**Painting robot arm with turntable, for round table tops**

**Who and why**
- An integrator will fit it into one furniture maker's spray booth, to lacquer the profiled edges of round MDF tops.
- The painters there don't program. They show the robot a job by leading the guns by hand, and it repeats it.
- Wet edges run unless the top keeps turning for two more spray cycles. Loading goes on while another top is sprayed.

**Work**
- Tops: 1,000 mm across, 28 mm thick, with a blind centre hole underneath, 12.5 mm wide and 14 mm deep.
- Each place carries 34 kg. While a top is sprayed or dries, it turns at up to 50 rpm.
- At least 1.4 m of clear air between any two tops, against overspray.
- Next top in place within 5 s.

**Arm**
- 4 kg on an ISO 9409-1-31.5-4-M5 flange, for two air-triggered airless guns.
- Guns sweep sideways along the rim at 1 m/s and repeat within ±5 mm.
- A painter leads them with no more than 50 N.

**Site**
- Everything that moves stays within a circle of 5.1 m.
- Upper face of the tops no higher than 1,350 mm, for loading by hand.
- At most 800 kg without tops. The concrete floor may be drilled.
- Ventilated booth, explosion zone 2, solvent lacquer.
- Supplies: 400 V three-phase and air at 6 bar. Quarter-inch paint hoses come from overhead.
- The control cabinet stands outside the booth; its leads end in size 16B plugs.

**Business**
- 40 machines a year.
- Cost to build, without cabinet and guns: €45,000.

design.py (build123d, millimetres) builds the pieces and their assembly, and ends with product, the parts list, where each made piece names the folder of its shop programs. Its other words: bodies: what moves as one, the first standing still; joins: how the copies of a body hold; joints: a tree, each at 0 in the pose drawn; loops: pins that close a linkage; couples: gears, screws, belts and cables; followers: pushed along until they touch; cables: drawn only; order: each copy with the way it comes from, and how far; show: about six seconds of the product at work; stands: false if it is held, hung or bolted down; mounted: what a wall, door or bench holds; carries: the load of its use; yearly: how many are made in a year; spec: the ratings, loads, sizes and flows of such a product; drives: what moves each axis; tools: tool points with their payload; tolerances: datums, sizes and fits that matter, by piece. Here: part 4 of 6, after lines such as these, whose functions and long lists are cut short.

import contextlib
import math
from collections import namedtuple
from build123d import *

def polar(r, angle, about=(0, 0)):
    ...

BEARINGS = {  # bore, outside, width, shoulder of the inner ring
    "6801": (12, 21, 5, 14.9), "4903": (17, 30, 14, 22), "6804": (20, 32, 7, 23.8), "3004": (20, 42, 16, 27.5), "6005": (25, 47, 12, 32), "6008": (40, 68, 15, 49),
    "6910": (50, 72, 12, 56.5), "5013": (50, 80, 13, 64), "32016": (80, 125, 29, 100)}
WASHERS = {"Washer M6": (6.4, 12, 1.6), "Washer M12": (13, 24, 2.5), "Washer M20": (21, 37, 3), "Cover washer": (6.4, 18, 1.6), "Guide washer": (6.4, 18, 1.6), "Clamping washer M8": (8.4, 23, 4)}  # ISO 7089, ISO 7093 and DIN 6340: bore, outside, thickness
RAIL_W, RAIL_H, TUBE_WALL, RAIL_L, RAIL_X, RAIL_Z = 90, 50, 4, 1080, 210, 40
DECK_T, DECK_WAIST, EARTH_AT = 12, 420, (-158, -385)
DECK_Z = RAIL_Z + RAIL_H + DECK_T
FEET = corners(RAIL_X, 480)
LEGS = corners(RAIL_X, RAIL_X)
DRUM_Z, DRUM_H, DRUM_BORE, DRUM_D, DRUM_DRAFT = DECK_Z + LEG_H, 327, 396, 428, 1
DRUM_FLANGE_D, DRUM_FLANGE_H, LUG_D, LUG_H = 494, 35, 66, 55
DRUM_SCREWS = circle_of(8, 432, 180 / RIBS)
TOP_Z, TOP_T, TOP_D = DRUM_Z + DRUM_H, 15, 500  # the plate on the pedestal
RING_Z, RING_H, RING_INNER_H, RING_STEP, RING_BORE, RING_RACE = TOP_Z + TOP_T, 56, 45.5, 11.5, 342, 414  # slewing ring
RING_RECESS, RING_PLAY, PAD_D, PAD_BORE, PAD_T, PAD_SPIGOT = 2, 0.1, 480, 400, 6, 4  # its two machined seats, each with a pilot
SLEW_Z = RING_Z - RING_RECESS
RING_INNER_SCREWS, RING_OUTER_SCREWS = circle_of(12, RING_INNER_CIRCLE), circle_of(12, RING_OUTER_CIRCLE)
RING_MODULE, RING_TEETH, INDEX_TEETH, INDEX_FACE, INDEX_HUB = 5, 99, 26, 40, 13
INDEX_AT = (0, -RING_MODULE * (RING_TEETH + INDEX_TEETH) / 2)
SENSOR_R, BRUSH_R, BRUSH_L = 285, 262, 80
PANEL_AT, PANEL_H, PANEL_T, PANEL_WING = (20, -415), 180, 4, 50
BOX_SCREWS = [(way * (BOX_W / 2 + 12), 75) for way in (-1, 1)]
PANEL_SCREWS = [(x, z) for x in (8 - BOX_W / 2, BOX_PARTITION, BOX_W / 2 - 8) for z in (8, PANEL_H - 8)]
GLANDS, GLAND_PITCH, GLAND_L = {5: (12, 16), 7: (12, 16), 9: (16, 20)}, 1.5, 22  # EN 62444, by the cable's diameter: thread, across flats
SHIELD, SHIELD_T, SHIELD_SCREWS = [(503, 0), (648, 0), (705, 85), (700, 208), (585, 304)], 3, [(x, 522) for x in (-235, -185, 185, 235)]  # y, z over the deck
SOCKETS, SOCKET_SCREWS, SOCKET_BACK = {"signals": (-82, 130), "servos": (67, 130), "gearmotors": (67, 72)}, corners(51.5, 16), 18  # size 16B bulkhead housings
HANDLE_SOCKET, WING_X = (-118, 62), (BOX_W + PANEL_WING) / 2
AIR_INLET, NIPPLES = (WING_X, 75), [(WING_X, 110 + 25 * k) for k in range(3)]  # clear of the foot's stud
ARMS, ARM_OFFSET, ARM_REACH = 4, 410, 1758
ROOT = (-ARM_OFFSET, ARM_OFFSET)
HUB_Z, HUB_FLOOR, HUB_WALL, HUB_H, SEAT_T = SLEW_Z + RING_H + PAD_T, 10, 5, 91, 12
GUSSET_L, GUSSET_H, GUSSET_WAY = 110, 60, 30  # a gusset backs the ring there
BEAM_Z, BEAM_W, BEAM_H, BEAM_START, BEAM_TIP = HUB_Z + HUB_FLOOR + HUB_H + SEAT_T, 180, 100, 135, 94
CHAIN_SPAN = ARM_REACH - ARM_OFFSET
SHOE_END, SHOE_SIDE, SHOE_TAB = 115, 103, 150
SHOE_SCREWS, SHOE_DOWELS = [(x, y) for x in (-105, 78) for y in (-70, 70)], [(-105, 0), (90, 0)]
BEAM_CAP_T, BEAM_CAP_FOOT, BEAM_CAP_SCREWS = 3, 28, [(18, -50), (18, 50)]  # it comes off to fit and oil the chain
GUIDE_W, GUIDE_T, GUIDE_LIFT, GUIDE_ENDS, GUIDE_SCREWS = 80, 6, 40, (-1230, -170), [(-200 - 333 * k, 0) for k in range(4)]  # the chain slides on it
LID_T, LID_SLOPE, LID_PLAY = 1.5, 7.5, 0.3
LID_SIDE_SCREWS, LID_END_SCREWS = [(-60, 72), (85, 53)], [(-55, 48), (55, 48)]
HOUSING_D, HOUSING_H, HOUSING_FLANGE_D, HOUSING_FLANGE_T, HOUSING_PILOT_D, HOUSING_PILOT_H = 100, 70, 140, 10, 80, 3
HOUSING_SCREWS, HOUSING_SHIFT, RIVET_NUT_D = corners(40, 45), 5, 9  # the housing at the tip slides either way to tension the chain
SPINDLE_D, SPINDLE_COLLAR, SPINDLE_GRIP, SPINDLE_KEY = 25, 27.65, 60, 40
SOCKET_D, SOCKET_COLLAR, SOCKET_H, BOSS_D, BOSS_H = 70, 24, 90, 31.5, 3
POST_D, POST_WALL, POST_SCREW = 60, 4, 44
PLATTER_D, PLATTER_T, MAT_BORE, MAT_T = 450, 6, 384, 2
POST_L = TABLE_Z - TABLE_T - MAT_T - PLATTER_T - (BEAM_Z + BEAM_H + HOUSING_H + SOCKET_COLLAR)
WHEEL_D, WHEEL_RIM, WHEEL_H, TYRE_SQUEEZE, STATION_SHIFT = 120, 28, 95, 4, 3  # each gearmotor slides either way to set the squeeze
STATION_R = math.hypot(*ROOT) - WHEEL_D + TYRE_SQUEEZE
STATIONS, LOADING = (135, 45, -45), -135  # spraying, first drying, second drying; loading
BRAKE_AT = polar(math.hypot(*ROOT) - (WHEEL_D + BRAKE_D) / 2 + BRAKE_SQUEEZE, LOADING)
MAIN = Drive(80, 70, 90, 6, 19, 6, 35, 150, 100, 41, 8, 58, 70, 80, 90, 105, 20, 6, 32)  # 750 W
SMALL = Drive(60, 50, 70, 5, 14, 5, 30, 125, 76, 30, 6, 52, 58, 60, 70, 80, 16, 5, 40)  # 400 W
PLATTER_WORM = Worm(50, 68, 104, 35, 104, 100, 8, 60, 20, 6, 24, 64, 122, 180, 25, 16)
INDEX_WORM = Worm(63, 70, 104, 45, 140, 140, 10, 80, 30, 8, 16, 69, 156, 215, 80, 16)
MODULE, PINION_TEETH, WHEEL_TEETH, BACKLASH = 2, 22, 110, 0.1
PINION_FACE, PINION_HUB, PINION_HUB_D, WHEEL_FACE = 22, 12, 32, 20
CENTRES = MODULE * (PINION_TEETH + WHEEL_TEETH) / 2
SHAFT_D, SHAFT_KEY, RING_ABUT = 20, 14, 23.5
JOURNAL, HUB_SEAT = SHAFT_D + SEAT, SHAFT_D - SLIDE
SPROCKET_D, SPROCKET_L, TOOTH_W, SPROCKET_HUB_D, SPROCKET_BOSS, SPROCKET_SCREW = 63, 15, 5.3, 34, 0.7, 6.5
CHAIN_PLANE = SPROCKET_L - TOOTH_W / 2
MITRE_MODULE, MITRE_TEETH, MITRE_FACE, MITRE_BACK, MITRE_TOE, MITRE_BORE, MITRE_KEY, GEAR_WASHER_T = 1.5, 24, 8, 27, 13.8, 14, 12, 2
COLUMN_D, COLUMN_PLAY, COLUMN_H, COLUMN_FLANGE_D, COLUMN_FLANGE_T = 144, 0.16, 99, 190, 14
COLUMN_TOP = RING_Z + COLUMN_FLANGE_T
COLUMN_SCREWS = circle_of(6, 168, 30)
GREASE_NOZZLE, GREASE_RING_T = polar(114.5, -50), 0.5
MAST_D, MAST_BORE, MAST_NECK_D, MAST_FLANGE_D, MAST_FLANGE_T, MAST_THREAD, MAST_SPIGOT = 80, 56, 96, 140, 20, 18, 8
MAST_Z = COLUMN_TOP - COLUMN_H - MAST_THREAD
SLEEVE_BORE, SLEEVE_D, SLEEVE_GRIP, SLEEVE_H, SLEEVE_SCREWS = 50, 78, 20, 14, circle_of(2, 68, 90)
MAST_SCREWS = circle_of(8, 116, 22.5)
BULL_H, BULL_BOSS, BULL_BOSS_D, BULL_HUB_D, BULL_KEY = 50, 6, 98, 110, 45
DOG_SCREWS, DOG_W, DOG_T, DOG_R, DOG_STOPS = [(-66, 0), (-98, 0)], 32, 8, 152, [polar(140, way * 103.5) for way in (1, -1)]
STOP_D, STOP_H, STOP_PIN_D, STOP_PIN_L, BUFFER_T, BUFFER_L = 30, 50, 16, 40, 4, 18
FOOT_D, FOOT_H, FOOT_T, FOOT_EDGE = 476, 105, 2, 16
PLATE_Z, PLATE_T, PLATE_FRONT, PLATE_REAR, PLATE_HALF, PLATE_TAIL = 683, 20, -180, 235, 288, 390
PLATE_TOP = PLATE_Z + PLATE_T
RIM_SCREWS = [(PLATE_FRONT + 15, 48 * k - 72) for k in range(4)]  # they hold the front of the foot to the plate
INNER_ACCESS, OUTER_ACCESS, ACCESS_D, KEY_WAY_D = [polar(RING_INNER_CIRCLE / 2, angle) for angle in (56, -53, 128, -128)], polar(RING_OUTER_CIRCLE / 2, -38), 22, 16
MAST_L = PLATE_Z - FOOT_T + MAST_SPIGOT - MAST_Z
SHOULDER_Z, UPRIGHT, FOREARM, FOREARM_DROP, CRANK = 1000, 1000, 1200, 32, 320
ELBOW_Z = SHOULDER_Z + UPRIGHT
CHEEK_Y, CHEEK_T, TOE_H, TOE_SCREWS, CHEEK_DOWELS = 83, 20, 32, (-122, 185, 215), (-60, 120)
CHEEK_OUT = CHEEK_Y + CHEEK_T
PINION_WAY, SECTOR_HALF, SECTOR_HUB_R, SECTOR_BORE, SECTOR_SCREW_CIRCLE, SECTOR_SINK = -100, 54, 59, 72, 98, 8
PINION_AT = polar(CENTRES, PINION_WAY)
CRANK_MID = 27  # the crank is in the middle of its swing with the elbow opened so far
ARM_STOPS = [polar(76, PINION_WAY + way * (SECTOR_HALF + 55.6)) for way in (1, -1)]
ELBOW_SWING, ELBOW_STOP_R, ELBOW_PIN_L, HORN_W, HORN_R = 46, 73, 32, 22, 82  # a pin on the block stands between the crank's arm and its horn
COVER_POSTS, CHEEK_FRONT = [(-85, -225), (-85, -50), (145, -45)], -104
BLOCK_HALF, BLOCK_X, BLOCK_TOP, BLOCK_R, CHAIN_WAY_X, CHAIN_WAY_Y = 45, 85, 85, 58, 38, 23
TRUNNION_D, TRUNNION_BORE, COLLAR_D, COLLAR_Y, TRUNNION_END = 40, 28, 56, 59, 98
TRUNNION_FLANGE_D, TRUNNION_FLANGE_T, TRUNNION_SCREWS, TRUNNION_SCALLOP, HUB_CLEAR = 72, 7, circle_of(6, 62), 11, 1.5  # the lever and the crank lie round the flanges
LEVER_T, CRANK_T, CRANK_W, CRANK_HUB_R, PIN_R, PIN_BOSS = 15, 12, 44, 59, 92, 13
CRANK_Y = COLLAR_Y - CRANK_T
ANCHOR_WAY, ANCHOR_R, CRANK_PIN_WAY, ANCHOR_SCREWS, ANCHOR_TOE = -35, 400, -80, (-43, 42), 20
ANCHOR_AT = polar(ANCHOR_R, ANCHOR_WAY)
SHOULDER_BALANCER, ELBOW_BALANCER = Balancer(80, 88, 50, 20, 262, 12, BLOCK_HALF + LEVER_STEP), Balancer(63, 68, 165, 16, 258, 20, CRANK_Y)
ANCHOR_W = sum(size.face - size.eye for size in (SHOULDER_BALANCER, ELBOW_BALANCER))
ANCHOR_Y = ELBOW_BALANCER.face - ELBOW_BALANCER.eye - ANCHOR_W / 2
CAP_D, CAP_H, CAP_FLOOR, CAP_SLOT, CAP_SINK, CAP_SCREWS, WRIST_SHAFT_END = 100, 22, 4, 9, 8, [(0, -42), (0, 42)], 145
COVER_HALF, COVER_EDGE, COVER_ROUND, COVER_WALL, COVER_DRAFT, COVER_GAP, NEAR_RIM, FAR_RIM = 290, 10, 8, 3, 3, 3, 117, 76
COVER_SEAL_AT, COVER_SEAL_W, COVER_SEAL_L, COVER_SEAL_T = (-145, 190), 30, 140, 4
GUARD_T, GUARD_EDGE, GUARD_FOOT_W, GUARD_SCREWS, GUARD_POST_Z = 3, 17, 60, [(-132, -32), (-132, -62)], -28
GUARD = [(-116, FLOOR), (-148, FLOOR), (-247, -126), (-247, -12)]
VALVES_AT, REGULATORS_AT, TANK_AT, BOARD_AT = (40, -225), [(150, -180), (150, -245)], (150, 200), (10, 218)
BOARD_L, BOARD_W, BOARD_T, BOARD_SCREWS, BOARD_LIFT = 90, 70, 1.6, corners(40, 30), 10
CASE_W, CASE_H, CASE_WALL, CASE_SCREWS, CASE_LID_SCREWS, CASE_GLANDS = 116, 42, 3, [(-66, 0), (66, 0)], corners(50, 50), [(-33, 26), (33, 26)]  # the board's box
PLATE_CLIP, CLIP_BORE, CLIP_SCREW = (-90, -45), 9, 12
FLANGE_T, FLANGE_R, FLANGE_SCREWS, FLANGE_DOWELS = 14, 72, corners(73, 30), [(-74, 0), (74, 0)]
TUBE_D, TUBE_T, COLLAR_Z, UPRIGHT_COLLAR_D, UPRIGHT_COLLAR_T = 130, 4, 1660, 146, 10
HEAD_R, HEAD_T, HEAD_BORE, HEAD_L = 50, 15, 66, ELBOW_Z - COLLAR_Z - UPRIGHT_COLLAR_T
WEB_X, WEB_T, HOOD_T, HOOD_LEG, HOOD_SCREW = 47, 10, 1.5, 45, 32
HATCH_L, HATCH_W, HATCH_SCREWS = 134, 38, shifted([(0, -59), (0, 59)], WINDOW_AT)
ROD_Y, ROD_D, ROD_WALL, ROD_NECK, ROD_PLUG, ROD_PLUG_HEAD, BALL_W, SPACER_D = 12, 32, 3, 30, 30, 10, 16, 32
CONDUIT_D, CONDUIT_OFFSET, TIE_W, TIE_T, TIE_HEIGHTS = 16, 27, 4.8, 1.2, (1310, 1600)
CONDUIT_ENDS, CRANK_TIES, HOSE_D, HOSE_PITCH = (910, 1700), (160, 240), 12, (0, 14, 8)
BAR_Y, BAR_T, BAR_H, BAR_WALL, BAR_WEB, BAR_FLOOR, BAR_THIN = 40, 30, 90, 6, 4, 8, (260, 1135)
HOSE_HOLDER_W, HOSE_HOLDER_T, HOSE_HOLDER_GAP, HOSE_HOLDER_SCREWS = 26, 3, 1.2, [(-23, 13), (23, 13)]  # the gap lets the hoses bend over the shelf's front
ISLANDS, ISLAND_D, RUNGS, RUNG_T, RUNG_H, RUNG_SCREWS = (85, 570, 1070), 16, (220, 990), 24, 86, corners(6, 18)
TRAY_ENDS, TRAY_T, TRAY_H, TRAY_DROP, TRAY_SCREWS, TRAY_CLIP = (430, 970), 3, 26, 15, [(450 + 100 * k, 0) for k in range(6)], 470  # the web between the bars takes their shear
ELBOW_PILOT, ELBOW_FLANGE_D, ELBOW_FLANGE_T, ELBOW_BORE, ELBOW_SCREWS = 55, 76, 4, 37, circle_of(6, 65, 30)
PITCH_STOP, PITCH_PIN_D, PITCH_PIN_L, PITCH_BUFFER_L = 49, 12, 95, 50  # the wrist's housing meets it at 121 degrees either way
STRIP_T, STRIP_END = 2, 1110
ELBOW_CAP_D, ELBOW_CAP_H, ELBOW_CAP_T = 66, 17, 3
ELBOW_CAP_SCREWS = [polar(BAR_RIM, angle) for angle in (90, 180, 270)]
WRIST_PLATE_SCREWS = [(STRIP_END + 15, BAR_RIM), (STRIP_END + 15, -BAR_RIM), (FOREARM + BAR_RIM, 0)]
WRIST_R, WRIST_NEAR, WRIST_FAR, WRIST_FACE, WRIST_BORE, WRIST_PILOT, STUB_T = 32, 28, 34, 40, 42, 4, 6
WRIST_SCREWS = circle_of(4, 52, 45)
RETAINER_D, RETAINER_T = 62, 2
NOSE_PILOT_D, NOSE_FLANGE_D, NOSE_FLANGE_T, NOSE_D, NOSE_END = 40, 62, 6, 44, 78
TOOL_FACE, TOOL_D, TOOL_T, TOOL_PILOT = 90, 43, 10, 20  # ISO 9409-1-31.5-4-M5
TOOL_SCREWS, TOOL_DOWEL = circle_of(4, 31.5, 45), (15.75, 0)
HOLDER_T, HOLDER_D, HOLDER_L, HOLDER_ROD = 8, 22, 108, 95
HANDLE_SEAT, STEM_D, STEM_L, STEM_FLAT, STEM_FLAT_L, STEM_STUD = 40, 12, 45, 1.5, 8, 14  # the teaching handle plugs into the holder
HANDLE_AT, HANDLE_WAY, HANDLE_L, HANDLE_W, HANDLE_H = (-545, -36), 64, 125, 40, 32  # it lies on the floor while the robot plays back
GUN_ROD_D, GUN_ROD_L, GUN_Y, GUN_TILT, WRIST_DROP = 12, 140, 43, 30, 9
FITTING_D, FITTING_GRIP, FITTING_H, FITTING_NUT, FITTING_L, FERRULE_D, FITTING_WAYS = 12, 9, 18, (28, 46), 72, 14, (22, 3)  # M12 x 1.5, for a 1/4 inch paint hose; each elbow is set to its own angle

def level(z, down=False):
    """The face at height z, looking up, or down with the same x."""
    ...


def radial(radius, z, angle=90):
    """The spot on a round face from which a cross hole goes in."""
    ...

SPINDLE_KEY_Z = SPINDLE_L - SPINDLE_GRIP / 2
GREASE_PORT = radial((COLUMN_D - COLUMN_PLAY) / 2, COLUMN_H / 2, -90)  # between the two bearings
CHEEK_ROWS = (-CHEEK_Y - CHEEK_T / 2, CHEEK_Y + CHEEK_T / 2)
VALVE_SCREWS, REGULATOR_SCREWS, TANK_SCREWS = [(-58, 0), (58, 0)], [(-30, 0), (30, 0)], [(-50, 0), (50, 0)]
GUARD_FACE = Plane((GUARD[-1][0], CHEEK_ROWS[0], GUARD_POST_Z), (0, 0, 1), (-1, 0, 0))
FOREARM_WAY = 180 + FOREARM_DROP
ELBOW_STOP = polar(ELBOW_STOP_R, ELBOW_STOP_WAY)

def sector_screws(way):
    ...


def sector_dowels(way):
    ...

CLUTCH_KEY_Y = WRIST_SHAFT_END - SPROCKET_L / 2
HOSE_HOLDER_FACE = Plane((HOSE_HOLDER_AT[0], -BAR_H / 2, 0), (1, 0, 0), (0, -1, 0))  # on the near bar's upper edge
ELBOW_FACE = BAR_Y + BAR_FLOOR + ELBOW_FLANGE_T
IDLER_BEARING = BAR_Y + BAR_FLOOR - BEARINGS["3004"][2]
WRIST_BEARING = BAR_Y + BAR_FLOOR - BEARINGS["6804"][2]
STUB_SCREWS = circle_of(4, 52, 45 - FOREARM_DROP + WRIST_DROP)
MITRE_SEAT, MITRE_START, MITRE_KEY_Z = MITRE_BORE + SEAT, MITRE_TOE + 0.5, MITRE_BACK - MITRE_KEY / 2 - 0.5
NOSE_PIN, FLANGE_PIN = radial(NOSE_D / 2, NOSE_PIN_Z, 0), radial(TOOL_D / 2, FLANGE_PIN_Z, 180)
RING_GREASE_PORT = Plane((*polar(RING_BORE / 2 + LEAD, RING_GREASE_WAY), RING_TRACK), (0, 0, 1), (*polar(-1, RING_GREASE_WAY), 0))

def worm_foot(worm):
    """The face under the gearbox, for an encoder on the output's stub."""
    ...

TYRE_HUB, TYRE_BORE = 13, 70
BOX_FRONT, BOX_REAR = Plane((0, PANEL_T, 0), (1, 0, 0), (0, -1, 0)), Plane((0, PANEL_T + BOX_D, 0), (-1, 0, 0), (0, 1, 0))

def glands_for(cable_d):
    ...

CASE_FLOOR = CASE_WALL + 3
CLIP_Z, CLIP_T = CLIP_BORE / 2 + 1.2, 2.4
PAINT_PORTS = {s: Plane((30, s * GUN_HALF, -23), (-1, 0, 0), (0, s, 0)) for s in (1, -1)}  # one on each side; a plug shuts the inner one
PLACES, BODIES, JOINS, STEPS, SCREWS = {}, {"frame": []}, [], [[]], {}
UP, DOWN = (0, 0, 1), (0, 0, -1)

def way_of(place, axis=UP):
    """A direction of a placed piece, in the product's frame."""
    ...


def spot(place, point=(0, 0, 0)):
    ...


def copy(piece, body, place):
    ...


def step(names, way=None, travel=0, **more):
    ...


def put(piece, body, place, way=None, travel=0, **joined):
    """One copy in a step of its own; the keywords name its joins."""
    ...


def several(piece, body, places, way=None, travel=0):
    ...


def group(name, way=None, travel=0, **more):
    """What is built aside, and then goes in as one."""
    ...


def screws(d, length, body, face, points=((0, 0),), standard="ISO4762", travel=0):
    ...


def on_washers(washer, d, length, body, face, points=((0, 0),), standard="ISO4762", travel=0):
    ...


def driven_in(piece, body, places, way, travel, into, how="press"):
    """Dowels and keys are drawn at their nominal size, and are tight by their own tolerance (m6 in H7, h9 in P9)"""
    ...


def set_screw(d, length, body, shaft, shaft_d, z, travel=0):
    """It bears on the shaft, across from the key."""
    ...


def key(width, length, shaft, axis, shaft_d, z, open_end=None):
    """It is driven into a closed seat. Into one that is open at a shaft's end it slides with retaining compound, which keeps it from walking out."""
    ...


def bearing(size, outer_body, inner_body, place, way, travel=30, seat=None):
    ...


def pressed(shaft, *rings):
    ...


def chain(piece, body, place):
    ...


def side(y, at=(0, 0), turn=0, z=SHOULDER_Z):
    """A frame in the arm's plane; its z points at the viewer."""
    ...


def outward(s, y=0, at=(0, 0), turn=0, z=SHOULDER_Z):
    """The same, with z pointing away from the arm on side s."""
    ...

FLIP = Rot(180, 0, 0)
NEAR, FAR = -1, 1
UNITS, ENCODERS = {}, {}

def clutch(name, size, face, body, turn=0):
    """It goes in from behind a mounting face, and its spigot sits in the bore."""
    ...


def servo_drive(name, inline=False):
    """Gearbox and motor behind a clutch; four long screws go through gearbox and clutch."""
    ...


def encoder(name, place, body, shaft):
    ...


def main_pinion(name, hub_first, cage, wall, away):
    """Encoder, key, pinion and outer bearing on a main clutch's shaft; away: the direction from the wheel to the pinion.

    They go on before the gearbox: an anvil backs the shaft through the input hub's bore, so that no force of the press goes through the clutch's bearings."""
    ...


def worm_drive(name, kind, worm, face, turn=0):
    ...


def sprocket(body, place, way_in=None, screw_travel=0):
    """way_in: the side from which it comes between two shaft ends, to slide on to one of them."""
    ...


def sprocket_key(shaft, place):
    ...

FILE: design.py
# ---------------------------------------------------------------- base
several("Levelling foot", "frame", [Pos(x, y, 0) * Rot(0, 0, 180 * (x > 0)) for x, y in FEET])
several("Nut M20", "frame", [Pos(x, y, RAIL_Z - 18) for x, y in FEET], UP, 140)
with group("base", UP, 130):  # fillet welds
    deck = put("Base deck", "frame", Pos(0, 0, DECK_Z - DECK_T))
    rails = [put("Base rail", "frame", Pos(x, 0, RAIL_Z + RAIL_H / 2) * Rot(0, 0, 90), DOWN, 30, weld=deck) for x in (-RAIL_X, RAIL_X)]
    for y in (-RAIL_X, RAIL_X):
        put("Base tie", "frame", Pos(0, y, RAIL_Z + RAIL_H / 2), DOWN, 60, weld=[deck, *rails])
    for x, y in FEET:  # tacked through the rail's open end
        put("Foot bush", "frame", Pos(x, y, RAIL_Z + TUBE_WALL), (0, math.copysign(1, y), 0), 80, weld=rails[x > 0])
several("Washer M20", "frame", [Pos(x, y, DECK_Z) for x, y in FEET], UP, 60)
several("Nut M20", "frame", [Pos(x, y, DECK_Z + WASHERS["Washer M20"][2]) for x, y in FEET], UP, 60)
PANEL = Pos(*PANEL_AT, DECK_Z)
PANEL_FACE = PANEL * Plane.XZ.location
with group("terminal box", UP, 30):
    put("Terminal box", "frame", PANEL)
    for d in GLANDS:
        several(f"Cable gland {d}", "frame", [PANEL * BOX_REAR.location * Pos(*at, 0) for at in glands_for(d)], (0, 1, 0), 10)
screws(8, 12, "frame", PANEL * Pos(0, 0, PANEL_T), BOX_SCREWS)
with group("panel", (0, -1, 0), 30):
    put("Connector panel", "frame", PANEL)
    for at in SOCKETS.values():
        put("Socket", "frame", PANEL_FACE * Pos(*at, 0), (0, -1, 0), 30)
        screws(4, 8, "frame", PANEL_FACE * Pos(*at, 4), SOCKET_SCREWS)
    for piece, at in (("Air coupling", AIR_INLET), ("Handle socket", HANDLE_SOCKET)):
        put(piece, "frame", PANEL_FACE * Pos(*at, 0), (0, -1, 0), 20)
        put("Coupling nut", "frame", PANEL_FACE * Pos(*at, -PANEL_T) * FLIP, (0, 1, 0), 20)
    several("Grease nipple", "frame", [PANEL_FACE * Pos(*at, 0) for at in NIPPLES], (0, -1, 0), 15)
screws(5, 12, "frame", PANEL_FACE, PANEL_SCREWS)
on_washers("Washer M6", 6, 12, "frame", Pos(*EARTH_AT, DECK_Z))  # the earth screw, on a spot that is left bare
put("Drive shield", "frame", Pos(0, 0, DECK_Z), (0, 1, 0), 60)
screws(8, 12, "frame", Pos(0, 0, DECK_Z + SHIELD_T), SHIELD_SCREWS, travel=30)
several("Pedestal leg", "frame", [Pos(x, y, DECK_Z) for x, y in LEGS], UP, 30)
put("Pedestal", "frame", Pos(0, 0, DRUM_Z), UP, 150)
on_washers("Washer M12", 12, 120, "frame", Pos(0, 0, DRUM_Z + LUG_H), LEGS)

# ---------------------------------------------------------------- the plate on the pedestal, with axis 1 and the fixed drives
MAST = Pos(0, 0, MAST_Z)
with group("pedestal top", UP, 350):
    put("Pedestal plate", "frame", Pos(0, 0, TOP_Z))
    column = put("Column", "frame", Pos(0, 0, COLUMN_TOP - COLUMN_H), UP, 100)
    screws(8, 20, "frame", Pos(0, 0, COLUMN_TOP - 8), COLUMN_SCREWS)
    put("Grease union", "frame", Pos(0, 0, COLUMN_TOP - COLUMN_H) * GREASE_PORT.location, (0, -1, 0), 10)
    put("Grease nozzle", "frame", Pos(*GREASE_NOZZLE, TOP_Z) * FLIP, DOWN, 50)
    clutch("axis 1", MAIN, Pos(CENTRES, 0, TOP_Z) * Rot(0, 0, -90), "frame", 90 + 180 / PINION_TEETH)
    main_pinion("axis 1", True, "Turret pinion cage", TOP_T, 90)
    servo_drive("axis 1", inline=True)
    width = BEARINGS["32016"][2]
    _, upper = bearing("32016", "frame", "turret", Pos(0, 0, COLUMN_TOP - width), UP, 40, column)
    with group("turret shaft", UP, 160):
        mast = put("Turret shaft", "turret", MAST)
        key(14, BULL_KEY, mast, MAST, MAST_D, COLUMN_TOP + BULL_H / 2 - MAST_Z)
        wheel = put("Turret wheel", "turret", Pos(0, 0, COLUMN_TOP), DOWN, 180)
        put("Turret seal", "turret", Pos(0, 0, COLUMN_TOP), DOWN, 130, glue=wheel)
        put("Stop dog", "turret", Pos(0, 0, COLUMN_TOP + BULL_BOSS + WHEEL_FACE), (-1, 0, 0), 60)
        screws(8, 25, "turret", Pos(0, 0, COLUMN_TOP + BULL_BOSS + WHEEL_FACE + DOG_T), DOG_SCREWS)
    _, lower = bearing("32016", "frame", "turret", Pos(0, 0, COLUMN_TOP - COLUMN_H), DOWN, 60, column)
    pressed(mast, upper, lower)
    put("Grease ring", "turret", Pos(0, 0, COLUMN_TOP - COLUMN_H), DOWN, 25)
    put("Locknut", "turret", Pos(0, 0, COLUMN_TOP - COLUMN_H - GREASE_RING_T - 15), DOWN, 25)
    for end in (MAST * FLIP, MAST * Pos(0, 0, MAST_L)):
        put("Cable sleeve", "turret", end, way_of(end), 30)
        screws(4, 20, "turret", end * Pos(0, 0, SLEEVE_H), SLEEVE_SCREWS)
    for x, y in DOG_STOPS:
        post = put("Stop post", "frame", Pos(x, y, RING_Z), UP, 20)
        screws(12, 65, "frame", Pos(x, y, RING_Z + STOP_H))
        put("Turret buffer", "frame", Pos(x, y, RING_Z + STOP_H - BUFFER_L - 1), UP, 40, press=post)
    for k, (angle, motor) in enumerate(zip(STATIONS, (90, 0, 0)), 1):
        worm_drive(f"station {k}", "Platter", PLATTER_WORM, Pos(*polar(STATION_R, angle), TOP_Z) * Rot(0, 0, motor), angle - motor + 135)
        place = UNITS[f"station {k}"]["shaft"] * Pos(0, 0, PLATTER_WORM.shoulder)
        _, UNITS[f"station {k}"]["tyre"] = step([copy(piece, f"station {k} shaft", place) for piece in ("Drive wheel", "Drive tyre")], UP, 50)
        set_screw(6, 10, f"station {k} shaft", place, PLATTER_WORM.shaft, TYRE_HUB / 2)
    worm_drive("index", "Carousel", INDEX_WORM, Pos(*INDEX_AT, TOP_Z) * Rot(0, 0, -90), 180 + 180 / INDEX_TEETH)
    for name in ("index", "station 1"):
        encoder(name, UNITS[name]["face"] * worm_foot(UNITS[name]["worm"]).location, "frame", UNITS[name]["parts"][2])
    put("Station sensor", "frame", Pos(0, SENSOR_R, HUB_Z - 82), UP, 40)
    put("Earth brush", "frame", Pos(0, BRUSH_R, HUB_Z) * FLIP, UP, 40)  # it runs on a bare track under the hub's floor
    for radius in (SENSOR_R, BRUSH_R):
        put("Sensor nut", "frame", Pos(0, radius, RING_Z), UP, 70)
        put("Sensor nut", "frame", Pos(0, radius, TOP_Z - 4), DOWN, 20)
    post = put("Brake post", "frame", Pos(*BRAKE_AT, RING_Z), UP, 20)
    screws(12, 35, "frame", Pos(*BRAKE_AT, TOP_Z) * FLIP)
    put("Brake pad", "frame", Pos(*BRAKE_AT, RING_Z + STOP_H - WHEEL_RIM), UP, 40, glue=post)
screws(8, 30, "frame", Pos(0, 0, RING_Z), DRUM_SCREWS)
step([copy("Slewing ring inner", "frame", Pos(0, 0, SLEW_Z)), copy("Slewing ring outer", "carousel", Pos(0, 0, SLEW_Z) * Rot(0, 0, -90))], UP, 220)
on_washers("Washer M12", 12, 60, "frame", Pos(0, 0, SLEW_Z + RING_INNER_H), RING_INNER_SCREWS)
place = Pos(0, 0, SLEW_Z) * RING_GREASE_PORT.location
put("Grease union", "frame", place, way_of(place), 10)
place = UNITS["index"]["shaft"] * Pos(0, 0, INDEX_WORM.shoulder)
put("Index pinion", "index shaft", place, UP, 70)
set_screw(6, 12, "index shaft", place, INDEX_WORM.shaft, INDEX_HUB / 2)

# ---------------------------------------------------------------- carousel hub
QUARTERS = [Rot(0, 0, -360 * k / ARMS) for k in range(ARMS)]  # from the spray station on, the way the carousel turns
with group("hub", UP, 160):  # fillet welds; the pad and the four seats are machined afterwards
    floor = put("Hub floor", "carousel", Pos(0, 0, HUB_Z))
    put("Hub pad", "carousel", Pos(0, 0, HUB_Z - PAD_T), DOWN, 20, weld=floor)
    inside = Pos(0, 0, HUB_Z + HUB_FLOOR)
    ring = put("Hub ring", "carousel", inside, UP, 20, weld=floor)
    walls = [put("Hub wall", "carousel", q * inside, UP, 110, weld=floor) for q in QUARTERS]
    lobes = [put("Hub lobe", "carousel", q * inside, UP, 110, weld=[floor, wall, ring]) for q, wall in zip(QUARTERS, walls)]
    for q, wall in zip(QUARTERS, walls):
        put("Hub rib", "carousel", q * inside * Rot(0, 0, 90) * Plane.XZ.offset(-HUB_WALL / 2).location, UP, 110, weld=[floor, ring, wall])
        put("Hub gusset", "carousel", q * inside * Rot(0, 0, GUSSET_WAY) * Plane.XZ.offset(-HUB_WALL / 2).location, UP, 110, weld=[floor, ring])
    for q, wall, nose in zip(QUARTERS, walls, lobes):
        place = q * Pos(*ROOT, BEAM_Z - SEAT_T)
        seat = put("Hub seat", "carousel", place, UP, 20, weld=[wall, nose])
        driven_in("Dowel 10x20", "carousel", [place * Pos(x, y, 0) for x, y in SHOE_DOWELS], UP, 20, seat)
screws(12, 35, "carousel", Pos(0, 0, HUB_Z + HUB_FLOOR), RING_OUTER_SCREWS)

# ---------------------------------------------------------------- turret
ON_PLATE = Pos(0, 0, PLATE_TOP)
with group("turret plate", UP, 130):
    put("Turret foot", "turret", Pos(0, 0, PLATE_Z - FOOT_T) * FLIP)
    plate = put("Turret plate", "turret", Pos(0, 0, PLATE_Z), UP, 30)
    screws(8, 35, "turret", ON_PLATE, RIM_SCREWS)
    several("Lock nut M8", "turret", [Pos(x, y, PLATE_Z - FOOT_T) * FLIP for x, y in RIM_SCREWS], DOWN, 20)
screws(10, 40, "turret", ON_PLATE, MAST_SCREWS)
driven_in("Access plug", "turret", [ON_PLATE * Pos(x, y, 0) for x, y in (*INNER_ACCESS, OUTER_ACCESS)], UP, 12, plate)
put("Anchor", "turret", side(ANCHOR_Y + ANCHOR_W / 2, ANCHOR_AT), UP, 30)
screws(10, 35, "turret", ON_PLATE * Pos(ANCHOR_AT[0], ANCHOR_Y, ANCHOR_TOE), [(x, 0) for x in ANCHOR_SCREWS])
for piece, at, points in [("Valve block", VALVES_AT, VALVE_SCREWS), ("Air tank", TANK_AT, TANK_SCREWS), *[("Regulator", at, REGULATOR_SCREWS) for at in REGULATORS_AT]]:
    put(piece, "turret", ON_PLATE * Pos(*at, 0), UP, 30)
    screws(5, 12, "turret", ON_PLATE * Pos(*at, 5), points)
CASE = ON_PLATE * Pos(*BOARD_AT, 0)
put("Board box", "turret", CASE, UP, 30)
screws(5, 12, "turret", CASE * Pos(0, 0, 5), CASE_SCREWS)
several("Board post", "turret", [CASE * Pos(x, y, CASE_FLOOR) for x, y in BOARD_SCREWS], UP, 45)
put("Valve board", "turret", CASE * Pos(0, 0, CASE_FLOOR + BOARD_LIFT), UP, 40)
screws(3, 6, "turret", CASE * Pos(0, 0, CASE_FLOOR + BOARD_LIFT + BOARD_T), BOARD_SCREWS, travel=35)
put("Board box lid", "turret", CASE * Pos(0, 0, CASE_H), UP, 20)
screws(4, 12, "turret", CASE * Pos(0, 0, CASE_H + CASE_WALL), CASE_LID_SCREWS)
LOWER_CLIP = ON_PLATE * Pos(*PLATE_CLIP, 0)
put("Line clip", "turret", LOWER_CLIP, UP, 20)
screws(5, 12, "turret", LOWER_CLIP * Pos(0, CLIP_SCREW, CLIP_T))
for s in (NEAR, FAR):
    put("Cover seal", "turret", ON_PLATE * Pos(COVER_SEAL_AT[0], s * COVER_SEAL_AT[1], 0), UP, 20, glue=plate)

# ---------------------------------------------------------------- shoulder
WRIST_AXES = {NEAR: "axis 4", FAR: "axis 5"}
ARM_AXES = {NEAR: "axis 2", FAR: "axis 3"}
SECTOR_WAYS = {NEAR: PINION_WAY, FAR: PINION_WAY + CRANK_MID}
SPROCKETS, SECTORS, CHAINS = {}, {}, {}
with group("shoulder", UP, 150):
    block = put("Shoulder block", "upright", side(0))
    trunnions, shafts, inner = {}, {}, {}
    for s, name in WRIST_AXES.items():
        body, axis = name + " shaft", outward(s, turn=90)
        inner[s] = axis * Pos(0, 0, CHAIN_WAY_Y) * FLIP
        with group(name + " trunnion", (0, s, 0), 50):
            trunnions[s] = put("Shoulder trunnion", "upright", outward(s))
            rings = [bearing("6804", "upright", body, axis * Pos(0, 0, y), (0, way * s, 0), 15, trunnions[s])[1] for y, way in ((CHAIN_WAY_Y, -1), (TRUNNION_END - 7, 1))]
            shafts[s] = put("Shoulder shaft", body, axis, (0, s, 0), 100, press=rings)
            sprocket_key(shafts[s], inner[s])
        screws(6, 20, "upright", outward(s, BLOCK_HALF + TRUNNION_FLANGE_T), TRUNNION_SCREWS, travel=50)
    for s, name in WRIST_AXES.items():
        SPROCKETS[s, "shoulder"] = sprocket(name + " shaft", inner[s], DOWN)
    pin, = driven_in(f"Dowel {STOP_PIN_D}x{ELBOW_PIN_L}", "upright", [outward(FAR, COLLAR_Y - 1 - ELBOW_PIN_L, ELBOW_STOP)], (0, 1, 0), 25, block)
    put("Elbow buffer", "upright", outward(FAR, CRANK_Y - 1, ELBOW_STOP), (0, 1, 0), 20, press=pin)
    put("Balancer lever", "upright", side(-BLOCK_HALF), (0, -1, 0), 110)
    put("Near sleeve", "upright", outward(NEAR), (0, -1, 0), 100)
    place = outward(NEAR, BLOCK_HALF + LEVER_T, turn=SECTOR_WAYS[NEAR])
    SECTORS[NEAR] = put("Sector", "upright", place, (0, -1, 0), 100)
    screws(8, 40, "upright", place * Pos(0, 0, WHEEL_FACE - SECTOR_SINK), sector_screws(0))
    # Each sector is screwed on first; then its dowel holes are reamed through it and what lies under it, and the pieces are marked as a set.
    driven_in("Dowel 10x50", "upright", [outward(NEAR, BLOCK_HALF - 15, at) for at in sector_dowels(PINION_WAY)], (0, -1, 0), 55, block)
    with group("crank", (0, 1, 0), 110):
        place = outward(FAR, COLLAR_Y, turn=SECTOR_WAYS[FAR])
        SECTORS[FAR] = put("Sector", "crank", place)
        _, ring = bearing("5013", "crank", "upright", place, (0, -1, 0), 20, SECTORS[FAR])
        crank = put("Crank", "crank", side(COLLAR_Y, turn=FOREARM_WAY), (0, -1, 0), 20)
        screws(8, 20, "crank", place * Pos(0, 0, WHEEL_FACE - SECTOR_SINK), sector_screws(0))
        driven_in("Dowel 10x30", "crank", [place * Pos(x, y, 1 - CRANK_T) for x, y in sector_dowels(0)], (0, 1, 0), 35, crank)
    pressed(trunnions[FAR], ring)
    put("Far sleeve", "upright", outward(FAR), (0, 1, 0), 90)
    for s, name in ARM_AXES.items():
        with group(name + " cheek", (0, s, 0), 120):
            cheek = put("Cheek", "turret", side(s * (CHEEK_Y + CHEEK_T / 2) + CHEEK_T / 2))
            driven_in("Dowel 8x24", "turret", [ON_PLATE * Pos(x, s * CHEEK_ROWS[1], -12) for x in CHEEK_DOWELS], DOWN, 20, cheek)
            put("Encoder housing", "turret", outward(s, CHEEK_OUT), (0, s, 0), 20)
            screws(5, 25, "turret", outward(s, CHEEK_OUT + CAP_H - CAP_SINK), CAP_SCREWS)
            _, ring = bearing("6008", "turret", "upright", outward(s, CHEEK_Y), (0, -s, 0), 25, cheek)
            for at, pin in zip(ARM_STOPS, driven_in(f"Dowel {STOP_PIN_D}x{STOP_PIN_L}", "turret", [outward(-s, -CHEEK_OUT, at) for at in ARM_STOPS], (0, -s, 0), 25, cheek)):
                put("Arm buffer", "turret", outward(-s, -CHEEK_Y, at), (0, -s, 0), 25, press=pin)
            turn = s * (PINION_WAY + 180 + 180 / PINION_TEETH - (SECTOR_WAYS[s] - PINION_WAY) * WHEEL_TEETH / PINION_TEETH)
            clutch(name, MAIN, outward(-s, -CHEEK_OUT, PINION_AT), "turret", turn)
            main_pinion(name, False, "Arm pinion cage", CHEEK_T, s * PINION_WAY)
            servo_drive(name)
        pressed(trunnions[s], ring)
    for s, name in WRIST_AXES.items():
        encoder(name, outward(s, CHEEK_OUT + CAP_FLOOR), "turret", shafts[s])
        key(6, SHAFT_KEY, shafts[s], outward(s, turn=90), HUB_SEAT, CLUTCH_KEY_Y, UP)
        clutch(name, SMALL, outward(-s, -CHEEK_OUT - CAP_H, turn=180), "turret", -90 * s)
        servo_drive(name)
screws(10, 50, "turret", ON_PLATE * Pos(0, 0, TOE_H), [(x, y) for x in TOE_SCREWS for y in CHEEK_ROWS])

# ---------------------------------------------------------------- balancers
BALANCERS = {}
for name, body, s, size, way, pieces in (("shoulder balancer", "upright", NEAR, SHOULDER_BALANCER, ANCHOR_WAY, ("Large balancer barrel", "Large balancer rod", "Short shoulder screw")),
                                         ("elbow balancer", "crank", FAR, ELBOW_BALANCER, CRANK_PIN_WAY, ("Balancer barrel", "Balancer rod", "Shoulder screw"))):
    pin, y = polar(PIN_R, way), s * (size.face - size.eye / 2)
    turn = math.degrees(math.atan2(pin[1] - ANCHOR_AT[1], pin[0] - ANCHOR_AT[0]))
    BALANCERS[name] = dict(body=body, size=size, pieces=pieces, barrel=side(y, ANCHOR_AT, turn), eye=side(y, pin, turn), length=math.dist(pin, ANCHOR_AT))
    step([copy(pieces[0], name, side(y, ANCHOR_AT, turn)), copy(pieces[1], name + " rod", side(y, pin, turn))], (1, 0, 0), 450,
         turn={"at": spot(side(y, pin)), "axis": [0, -1, 0], "angle": 16})
    put(pieces[2], body, outward(-s, size.eye - size.face, pin), (0, -s, 0), 33)
    put(pieces[2], "turret", outward(s, size.face, ANCHOR_AT), (0, s, 0), 33)

# ---------------------------------------------------------------- upright
ELBOW = dict(z=ELBOW_Z)
ELBOW_RINGS = {}
foot = Pos(0, 0, SHOULDER_Z + BLOCK_TOP)
driven_in("Dowel 10x30", "upright", [foot * Pos(x, y, -17) for x, y in FLANGE_DOWELS], UP, 20, block)
with group("upright", UP, 60):  # TIG fillet welds; the flange is faced and the bearing seats are bored afterwards
    flange = put("Upright flange", "upright", foot)
    tube = put("Upright tube", "upright", foot * Pos(0, 0, FLANGE_T), UP, 20, weld=flange)
    collar = put("Upright collar", "upright", Pos(0, 0, COLLAR_Z), UP, 20, weld=tube)
    cheeks = {s: put("Head cheek", "upright", Plane((0, s * CHAIN_WAY_Y, ELBOW_Z), (-s, 0, 0), (0, s, 0)).location, (0, s, 0), 60, weld=collar) for s in (NEAR, FAR)}
    WEBS = [Plane((s * (WEB_X - WEB_T), 0, ELBOW_Z), (0, s, 0), (s, 0, 0)).location for s in (-1, 1)]
    for piece, place in zip(("Head web", "Rear web"), WEBS):  # welded along their whole length, round their top ends, and 60 down the inside
        put(piece, "upright", place, way_of(place), 40, weld=[collar, *cheeks.values()])
    for s in (NEAR, FAR):
        ELBOW_RINGS[s] = bearing("6910", "upright", "forearm", outward(s, CHAIN_WAY_Y + HEAD_T - BEARINGS["6910"][2], **ELBOW), (0, s, 0), 20, cheeks[s])[1]
screws(8, 30, "upright", foot * Pos(0, 0, FLANGE_T), FLANGE_SCREWS)

# ---------------------------------------------------------------- forearm and wrist
WRIST_AT, ROD_AT = polar(FOREARM, FOREARM_WAY), polar(CRANK, FOREARM_WAY)
WRIST = side(0, WRIST_AT, WRIST_DROP, **ELBOW)
TOOL = WRIST * Plane((0, 0, 0), (0, 1, 0), (-1, 0, 0)).location
BARS = {s: outward(s, BAR_Y, turn=FOREARM_WAY, **ELBOW) for s in (NEAR, FAR)}
ELBOW_SHAFTS = {NEAR: "pitch idler", FAR: "swivel idler"}
WRIST_SHAFTS = {NEAR: ("wrist", outward(NEAR, 0, WRIST_AT, FOREARM_DROP, **ELBOW)), FAR: ("mitre", outward(FAR, 0, WRIST_AT, 30 + WRIST_DROP, **ELBOW))}
TRAY = side(0, turn=FOREARM_WAY, **ELBOW) * Rot(90, 0, 0) * Pos(0, 0, -TRAY_DROP)
UPPER_CLIP = TRAY * Pos(TRAY_CLIP, 0, TRAY_T)


def wrist_bearing(s):
    return bearing("6804", "forearm", WRIST_SHAFTS[s][0], BARS[s] * Pos(FOREARM, 0, WRIST_BEARING - BAR_Y), (0, s, 0), 35, bars[s])[1]


def bar_screws(s):
    """They hold a bar to the rungs and to the web."""
    for x in RUNGS:
        floor = BAR_FLOOR if x < BAR_THIN[0] else BAR_WEB
        screws(6, floor + 12, "forearm", BARS[s] * Pos(x, 0, floor), RUNG_SCREWS)
    screws(5, 16, "forearm", BARS[s] * Pos(0, 0, BAR_WEB), TRAY_SCREWS)
    several("Lock nut M5", "forearm", [BARS[s] * Pos(x, y, -TRAY_T) * FLIP for x, y in TRAY_SCREWS], (0, -s, 0), 12)

with group("forearm", UP, 150):
    bars = {NEAR: put("Forearm bar", "forearm", BARS[NEAR])}
    near_ring = wrist_bearing(NEAR)
    with group("wrist", (0, 1, 0), 40):
        housing = put("Wrist housing", "wrist", WRIST)
        axis = WRIST_SHAFTS[FAR][1]
        _, far_ring = bearing("6804", "wrist", "mitre", axis * Pos(0, 0, WRIST_FAR - 7), (0, 1, 0), 15, housing)
        far_face = WRIST * level(-WRIST_FAR, True).location
        put("Bearing retainer", "wrist", far_face, (0, 1, 0), 10)
        screws(4, 8, "wrist", far_face * Pos(0, 0, RETAINER_T), WRIST_SCREWS, "ISO7380")
        first_mitre = put("Mitre gear", "mitre", axis, (0, -1, 0), 70)
        with group("mitre shaft", (0, 1, 0), 80):
            mitre_shaft = put("Mitre shaft", "mitre", axis, press=[far_ring, first_mitre])
            key(5, MITRE_KEY, mitre_shaft, axis, MITRE_SEAT, MITRE_KEY_Z)
        put("Mitre spacer", "mitre", axis * Pos(0, 0, MITRE_TOE) * FLIP, (0, -1, 0), 50)
        with group("pitch shaft", (0, -1, 0), 15):
            axis = WRIST_SHAFTS[NEAR][1]
            stub = put("Pitch shaft", "wrist", axis, press=near_ring)
            _, ring = bearing("6801", "wrist", "mitre", axis * Pos(0, 0, WRIST_NEAR - WRIST_PILOT), (0, 1, 0), 12, stub)
        pressed(mitre_shaft, ring)
        screws(4, 12, "wrist", axis * Pos(0, 0, WRIST_NEAR + STUB_T), STUB_SCREWS, "ISO10642")
        with group("nose", way_of(TOOL), 40):
            nose = put("Wrist nose", "wrist", TOOL)
            rings = [bearing("6804", "wrist", "flange", TOOL * Pos(0, 0, z), way_of(TOOL, way), 15, nose)[1] for z, way in ((MITRE_BACK, DOWN), (NOSE_END - 7, UP))]
            tool_flange = put("Tool flange", "flange", TOOL, way_of(TOOL), 75, press=rings)
            key(5, MITRE_KEY, tool_flange, TOOL, MITRE_SEAT, MITRE_KEY_Z, DOWN)
            second_mitre = put("Mitre gear", "flange", TOOL, way_of(TOOL, DOWN), 25, press=tool_flange)
            put("Gear washer", "flange", TOOL * Pos(0, 0, MITRE_TOE) * FLIP, way_of(TOOL, DOWN), 10)
            screws(4, 8, "flange", TOOL * Pos(0, 0, MITRE_TOE - GEAR_WASHER_T) * FLIP, standard="ISO7380")
        screws(4, 12, "wrist", TOOL * Pos(0, 0, WRIST_FACE + NOSE_FLANGE_T), WRIST_SCREWS, travel=60)
        put("Swivel pin", "wrist", TOOL * NOSE_PIN.location, way_of(TOOL * NOSE_PIN.location), 10, glue=nose)  # thread locker
        stop_collar = put("Stop collar", "stop collar", TOOL, way_of(TOOL), 35)
        flange_pin = put("Swivel pin", "flange", TOOL * FLANGE_PIN.location, way_of(TOOL * FLANGE_PIN.location), 16, glue=tool_flange)
    place = side(0, polar(FOREARM - PITCH_STOP, FOREARM_WAY), **ELBOW)
    pin, = driven_in(f"Dowel {PITCH_PIN_D}x{PITCH_PIN_L}", "forearm", [place * Pos(0, 0, -PITCH_PIN_L / 2)], (0, 1, 0), 20, bars[NEAR])
    put("Wrist buffer", "forearm", place * Pos(0, 0, -PITCH_BUFFER_L / 2), (0, 1, 0), 80, press=pin)
    for x in RUNGS:
        place = side(0, polar(x, FOREARM_WAY), FOREARM_WAY, **ELBOW)
        with group(f"rung {x}", (0, 1, 0), 20):
            rung = put("Rung", "forearm", place)
            for end in (place, place * FLIP):
                driven_in("Dowel 6x16", "forearm", [end * Pos(0, 0, BAR_Y - 10)], way_of(end), 15, rung)
    put("Forearm web", "forearm", TRAY, (0, 1, 0), 20)
    bar_screws(NEAR)
    bars[FAR] = put("Forearm bar", "forearm", BARS[FAR], (0, 1, 0), 45)
    bar_screws(FAR)
    pressed(mitre_shaft, wrist_bearing(FAR))
    put("Line clip", "forearm", UPPER_CLIP, way_of(TRAY), 30)
    screws(5, 16, "forearm", UPPER_CLIP * Pos(0, CLIP_SCREW, CLIP_T))
    put("Lock nut M5", "forearm", UPPER_CLIP * Pos(0, CLIP_SCREW, -TRAY_T) * FLIP, way_of(TRAY, DOWN), 15)
for s, body in ELBOW_SHAFTS.items():
    axis = outward(s, turn=FOREARM_WAY, **ELBOW)
    inner[s], outer = axis * Pos(0, 0, CHAIN_WAY_Y) * FLIP, axis * Pos(0, 0, BAR_Y + BAR_FLOOR)
    with group(body + " cartridge", (0, s, 0), 70):
        trunnion = put("Elbow trunnion", "forearm", axis, glue=bars[s], press=ELBOW_RINGS[s])  # retaining compound on the pilot
        _, ring = bearing("3004", "forearm", body, axis * Pos(0, 0, IDLER_BEARING), (0, s, 0), 25, trunnion)
        put("Snap ring", "forearm", outer, (0, s, 0), 10, snap=trunnion)
        shaft = put("Elbow shaft", body, axis, (0, -s, 0), 50, press=ring)
        sprocket_key(shaft, inner[s])
        sprocket_key(shaft, outer)
    screws(4, 12, "forearm", axis * Pos(0, 0, ELBOW_FACE), ELBOW_SCREWS, "ISO10642")
    SPROCKETS[s, "elbow"] = sprocket(body, outer)
for s, body in ELBOW_SHAFTS.items():
    SPROCKETS[s, "head"] = sprocket(body, inner[s], UP, 80)
for s, (body, axis) in WRIST_SHAFTS.items():
    place = axis * Pos(0, 0, BAR_Y + BAR_FLOOR)
    sprocket_key(stub if s == NEAR else mitre_shaft, place)
    SPROCKETS[s, "wrist"] = sprocket(body, place)

# ---------------------------------------------------------------- link rod
ROD = Pos(ROD_AT[0], ROD_Y, SHOULDER_Z + ROD_AT[1])
with group("link rod", path=[[-40, 0, 0], [0, 0, 1300]]):
    tube = put("Rod tube", "link rod", ROD * Pos(0, 0, ROD_NECK + ROD_PLUG_HEAD))
    ends = [(ROD, "crank"), (ROD * Pos(0, 0, UPRIGHT) * FLIP, "forearm")]
    for end, _ in ends:
        put("Rod plug", "link rod", end * Pos(0, 0, ROD_NECK), way_of(end, DOWN), 30, weld=tube)  # TIG, all round
    for end, body in ends:
        put("Thin nut M12", "link rod", end * Pos(0, 0, ROD_NECK - 6), way_of(end, DOWN), 10)
        eye = end * Plane((0, 0, 0), (0, 0, 1), (0, 1, 0)).location
        step([copy("Rod end", "link rod", eye), copy("Rod end ball", body, eye)], way_of(end, DOWN), 40)
for s, piece in ((NEAR, "Long spacer"), (FAR, "Short spacer")):
    put(piece, "forearm", outward(s, s * ROD_Y + BALL_W / 2, ROD_AT, **ELBOW), way_of(BARS[NEAR], (0, -1, 0)), 70)
screws(12, 110, "forearm", BARS[FAR] * Pos(CRANK, 0, BAR_WEB))
put("Lock nut M12", "forearm", BARS[NEAR] * Pos(CRANK, 0, BAR_WEB), (0, -1, 0), 30)
put("Crank spacer", "crank", outward(FAR, ROD_Y + BALL_W / 2, ROD_AT), (-1, 0, 0), 50)
on_washers("Washer M12", 12, 60, "crank", outward(NEAR, BALL_W / 2 - ROD_Y, ROD_AT))
for name in step([copy("Cable tie", "link rod", Pos(ROD_AT[0], ROD_Y, z)) for z in TIE_HEIGHTS], in_place="tied"):
    JOINS.append([name, tube, "tie"])
ON_CRANK = side(COLLAR_Y, turn=FOREARM_WAY)
for name in step([copy("Crank tie", "crank", ON_CRANK * Plane.YZ.offset(r).location) for r in CRANK_TIES], in_place="tied"):
    JOINS.append([name, crank, "tie"])

# ---------------------------------------------------------------- chains and covers of the arm
for s in (NEAR, FAR):
    CHAINS[s, "upright"] = chain("Upright chain" if s == NEAR else "Far upright chain", "upright", side(s * (CHAIN_WAY_Y - CHAIN_PLANE), turn=90))
    CHAINS[s, "forearm"] = chain("Forearm chain", "forearm", BARS[s] * Pos(0, 0, BAR_FLOOR + CHAIN_PLANE))
    face = BARS[s] * Pos(0, 0, BAR_T)
    put("Chain cover", "forearm", face, (0, s, 0), 20)
    screws(5, 10, "forearm", face * Pos(0, 0, STRIP_T), [(x, 0) for x in ISLANDS], "ISO7380")
    put("Wrist plate", "forearm", face, (0, s, 0), 20)
    screws(3, 8, "forearm", face * Pos(0, 0, STRIP_T), WRIST_PLATE_SCREWS, "ISO7380")
    put("Elbow cap", "forearm", face, (0, s, 0), 20)
    screws(3, 8, "forearm", face * Pos(0, 0, ELBOW_CAP_T), ELBOW_CAP_SCREWS, "ISO7380")
put("Head hood", "upright", Pos(0, 0, ELBOW_Z), UP, 110)
for place in WEBS:
    screws(4, 8, "upright", place * Pos(0, -HOOD_SCREW, WEB_T + HOOD_T), standard="ISO7380")
put("Hatch", "upright", WEBS[1] * Pos(0, 0, WEB_T), (1, 0, 0), 20)
screws(4, 8, "upright", WEBS[1] * Pos(0, 0, WEB_T + HOOD_T), HATCH_SCREWS, "ISO7380")

# ---------------------------------------------------------------- guns
HOLDER = TOOL * Pos(0, 0, TOOL_FACE)
put("Dowel 5x16", "flange", HOLDER * Pos(*TOOL_DOWEL, -9), way_of(TOOL), 15, press=tool_flange)
put("Gun holder", "flange", HOLDER, way_of(TOOL), 20)
screws(5, 16, "flange", HOLDER * Pos(0, 0, HOLDER_T), TOOL_SCREWS)
put("Thumb screw", "flange", HOLDER * radial(STEM_D / 2 + 12, HANDLE_SEAT).location, (0, 1, 0), 14)
GUN_ROD = Pos(*spot(HOLDER, (0, 0, HOLDER_ROD)))
put("Gun rod", "flange", GUN_ROD * Plane.XZ.location, (0, -1, 0), 100)
screws(6, 8, "flange", HOLDER * Pos(0, 0, HOLDER_ROD + GUN_ROD_D / 2 + 8), standard="ISO4026")
GUNS = {s: GUN_ROD * Pos(0, s * GUN_Y, 0) * Rot(0, 0, 180) * Rot(0, GUN_TILT, 0) for s in (NEAR, FAR)}
FITTINGS = {s: GUNS[s] * PAINT_PORTS[-s].location * Rot(0, 0, s * angle) for s, angle in zip(GUNS, FITTING_WAYS)}
for s, place in GUNS.items():
    with group(f"{'near' if s == NEAR else 'far'} gun", (0, s, 0), 60):
        put("Spray gun", "flange", place)
        put("Port plug", "flange", place * PAINT_PORTS[s].location, (0, -s, 0), 12)
    screws(6, 8, "flange", place * Pos(0, 0, GUN_ROD_D / 2 + 8), standard="ISO4026")
    put("Hose fitting", "flange", FITTINGS[s], (0, s, 0), 12)
HOSE_WAY = [(430, -300, 2305), (2, -300, 1979), (-325, -300, 1811), (-693, -150, 1621), (-941, -45, 1532), (-955, -40, 1525)]
place = BARS[NEAR] * HOSE_HOLDER_FACE.location
hose_holder = put("Hose holder", "forearm", place, way_of(place), 20)
screws(5, 10, "forearm", place * Pos(0, 0, HOSE_HOLDER_T), HOSE_HOLDER_SCREWS, "ISO7380")
screws(5, 6, "forearm", BARS[FAR] * HOSE_HOLDER_FACE.location, HOSE_HOLDER_SCREWS, "ISO4026")  # the far bar is the same piece, and these shut its holes
for piece, before, at, after in zip(("Hose tie", "Hose tie", "Holder tie"), *[map(Vector, HOSE_WAY[k:]) for k in (1, 2, 3)]):
    heading = ((at - before).normalized() + (after - at).normalized()).normalized()
    across = Vector(HOSE_PITCH) - heading * heading.dot(Vector(HOSE_PITCH))
    name, = step([copy(piece, "forearm", Plane(at, -across, heading).location)], in_place="tied")
JOINS.append([name, hose_holder, "tie"])
HANDLE = Plane((*HANDLE_AT, HANDLE_H / 2), (0, 0, 1), (*polar(1, HANDLE_WAY), 0)).location
with group("teaching handle", UP, 40):
    put("Teach handle", "frame", HANDLE)
    put("Handle stem", "frame", HANDLE, way_of(HANDLE), 20)

# ---------------------------------------------------------------- turret covers
place = Pos(0, 0, SHOULDER_Z) * GUARD_FACE.location
put("Guard post", "turret", place * Pos(0, 0, GUARD[-1][0] - CHEEK_FRONT), (-1, 0, 0), 25)
step([copy("Front guard", "turret", Pos(0, 0, SHOULDER_Z))], path=[[0, 0, 12], [-150, 0, 0]])
on_washers("Cover washer", 6, 16, "turret", place, standard="ISO7380")
screws(5, 12, "turret", ON_PLATE * Pos(0, 0, GUARD_T), GUARD_SCREWS, travel=150)
for s, piece in ((NEAR, "Near cover"), (FAR, "Far cover")):
    several("Cover post", "turret", [outward(s, CHEEK_OUT, at) for at in COVER_POSTS], (0, s, 0), 20)
    put(piece, "turret", outward(s, COVER_HALF), (0, s, 0), 230)
    on_washers("Cover washer", 6, 16, "turret", outward(s, COVER_HALF), [(x, -s * z) for x, z in COVER_POSTS], "ISO7380")


# ---------------------------------------------------------------- carousel arms
def spindle_unit(body, place):
    """Housing, two bearings, shaft and sprocket: the same at the root and at the tip."""
    axis = place * Pos(0, 0, -HOUSING_PILOT_H)
    with group(body + " unit", UP, 90):
        housing = put("Spindle housing", "carousel", place)
        width = BEARINGS["6005"][2]
        _, first = bearing("6005", "carousel", body, axis, way_of(axis, DOWN), 20, housing)
        shaft = put("Spindle", body, axis, way_of(axis, DOWN), 140, press=first)
        put("Spindle spacer", body, axis * Pos(0, 0, width), way_of(axis), 130)
        _, second = bearing("6005", "carousel", body, place * Pos(0, 0, HOUSING_H - width), way_of(axis), 80, housing)
        pressed(shaft, second)
        end = axis * Pos(0, 0, -SPINDLE_COLLAR) * FLIP
        sprocket_key(shaft, end)
        SPROCKETS[body] = sprocket(body, end)
        key(8, SPINDLE_KEY, shaft, axis, SPINDLE_D, SPINDLE_KEY_Z)


def spindle_hub(piece, body, place):
    place = place * Pos(0, 0, HOUSING_H)
    with group(body + " hub", way_of(place), 70):
        name = put(piece, body, place)
        put("Spindle seal", body, place, way_of(place, DOWN), 10, glue=name)
    put("End washer", body, place * Pos(0, 0, SPINDLE_GRIP), way_of(place), 45)
    screws(8, 20, body, place * Pos(0, 0, SPINDLE_GRIP + 4))
    return name


ROOT_WHEELS, PLATTERS = {}, {}
for k, quarter in enumerate(QUARTERS, 1):
    arm, tip_body, root_body = quarter * Pos(*ROOT, BEAM_Z), f"platter {k}", f"root {k}"
    tip, root = arm * Pos(-CHAIN_SPAN, 0, BEAM_H), arm * Pos(0, 0, TUBE_WALL + HOUSING_FLANGE_T) * FLIP
    PLATTERS[k] = (tip, root)
    with group(f"arm {k}", UP, 170):
        beam = put("Beam", "carousel", arm * Pos(0, 0, BEAM_H / 2))
        shoe = put("Root shoe", "carousel", arm, way_of(arm, (1, 0, 0)), 20, weld=beam)  # butt weld
        for wall, face in ((beam, tip), (shoe, arm * Pos(0, 0, TUBE_WALL))):
            driven_in("Rivet nut M6", "carousel", [face * Pos(x, y, 0) for x, y in HOUSING_SCREWS], UP, 20, wall, "crimp")
        with group(f"guide {k}", way_of(arm, (-1, 0, 0)), 1300):
            place = arm * Pos(0, 0, TUBE_WALL + GUIDE_LIFT)
            put("Chain guide", "carousel", place)
            several("Guide post", "carousel", [place * Pos(x, y, -GUIDE_LIFT) for x, y in GUIDE_SCREWS], DOWN, 10)
            on_washers("Guide washer", 6, 16, "carousel", place * Pos(0, 0, GUIDE_T), GUIDE_SCREWS)
        screws(6, 12, "carousel", arm * FLIP, GUIDE_SCREWS, "ISO7380")
        spindle_unit(tip_body, tip)
        on_washers("Washer M6", 6, 25, "carousel", tip * Pos(0, 0, HOUSING_FLANGE_T), HOUSING_SCREWS)
        spindle_unit(root_body, root)
        on_washers("Washer M6", 6, 25, "carousel", root * FLIP, HOUSING_SCREWS)
        ROOT_WHEELS[k] = spindle_hub("Root wheel", root_body, root)
        spindle_hub("Post socket", tip_body, tip)
        CHAINS[k] = chain("Beam chain", "carousel", tip * Pos(0, 0, -HOUSING_PILOT_H - SPINDLE_COLLAR - CHAIN_PLANE))
        put("Earth brush", "carousel", tip * Pos(0, 0, -HOUSING_PILOT_H - SPINDLE_COLLAR - SPROCKET_L) * FLIP, DOWN, 60)
        put("Sensor nut", "carousel", arm * Pos(-CHAIN_SPAN, 0, -4), DOWN, 30)
        end = arm * Pos(-CHAIN_SPAN - BEAM_TIP, 0, 0)
        put("Beam cap", "carousel", end * Pos(0, 0, TUBE_WALL), way_of(arm, (-1, 0, 0)), 35)
        screws(4, 8, "carousel", end * FLIP, BEAM_CAP_SCREWS, "ISO7380")
    on_washers("Washer M12", 12, 20, "carousel", arm * Pos(0, 0, TUBE_WALL), SHOE_SCREWS)
    put("Root cover", "carousel", arm, UP, 110)
    half = BEAM_W / 2 + LID_PLAY + LID_T
    screws(4, 6, "carousel", arm * Plane.XZ.offset(half).location, LID_SIDE_SCREWS, "ISO7380")
    screws(4, 6, "carousel", arm * Plane.XZ.offset(-half).location * FLIP, [(x, -z) for x, z in LID_SIDE_SCREWS], "ISO7380")
    screws(4, 6, "carousel", arm * Plane.YZ.offset(SHOE_END + LID_PLAY + LID_T).location, LID_END_SCREWS, "ISO7380")
    foot = tip * Pos(0, 0, HOUSING_H + SOCKET_COLLAR)
    with group(tip_body, UP, 80):
        post = put("Post", tip_body, foot)
        platter = put("Platter", tip_body, foot * Pos(0, 0, POST_L), UP, 20, weld=post)  # TIG, all round
        face = foot * Pos(0, 0, POST_L + PLATTER_T)
        put("Centring pin", tip_body, face, UP, 20, press=platter)
        mat = put("Platter mat", tip_body, face, UP, 20, glue=platter)  # conductive glue, on bare metal
    for angle in (90, 270):
        screws(6, 12, tip_body, foot * radial(POST_D / 2, POST_SCREW - SOCKET_COLLAR, angle).location, standard="ISO7380")
    put("Table top", tip_body, face * Pos(0, 0, MAT_T), UP, 30, rests=mat)


# ================================================================ pieces
BLUE, BLACK, HUB_GREY, BEAM_GREY, BASE_GREY = "#1b5cb3 paint", "#16181b paint", "#6d7472 paint", "#66686d paint", "#26292d paint"
S235, S355, C45, DC01, AL, AL_SHEET = "mild steel S235", "structural steel S355", "steel C45", "steel DC01", "aluminium 6061-T6", "aluminium 5052-H32"
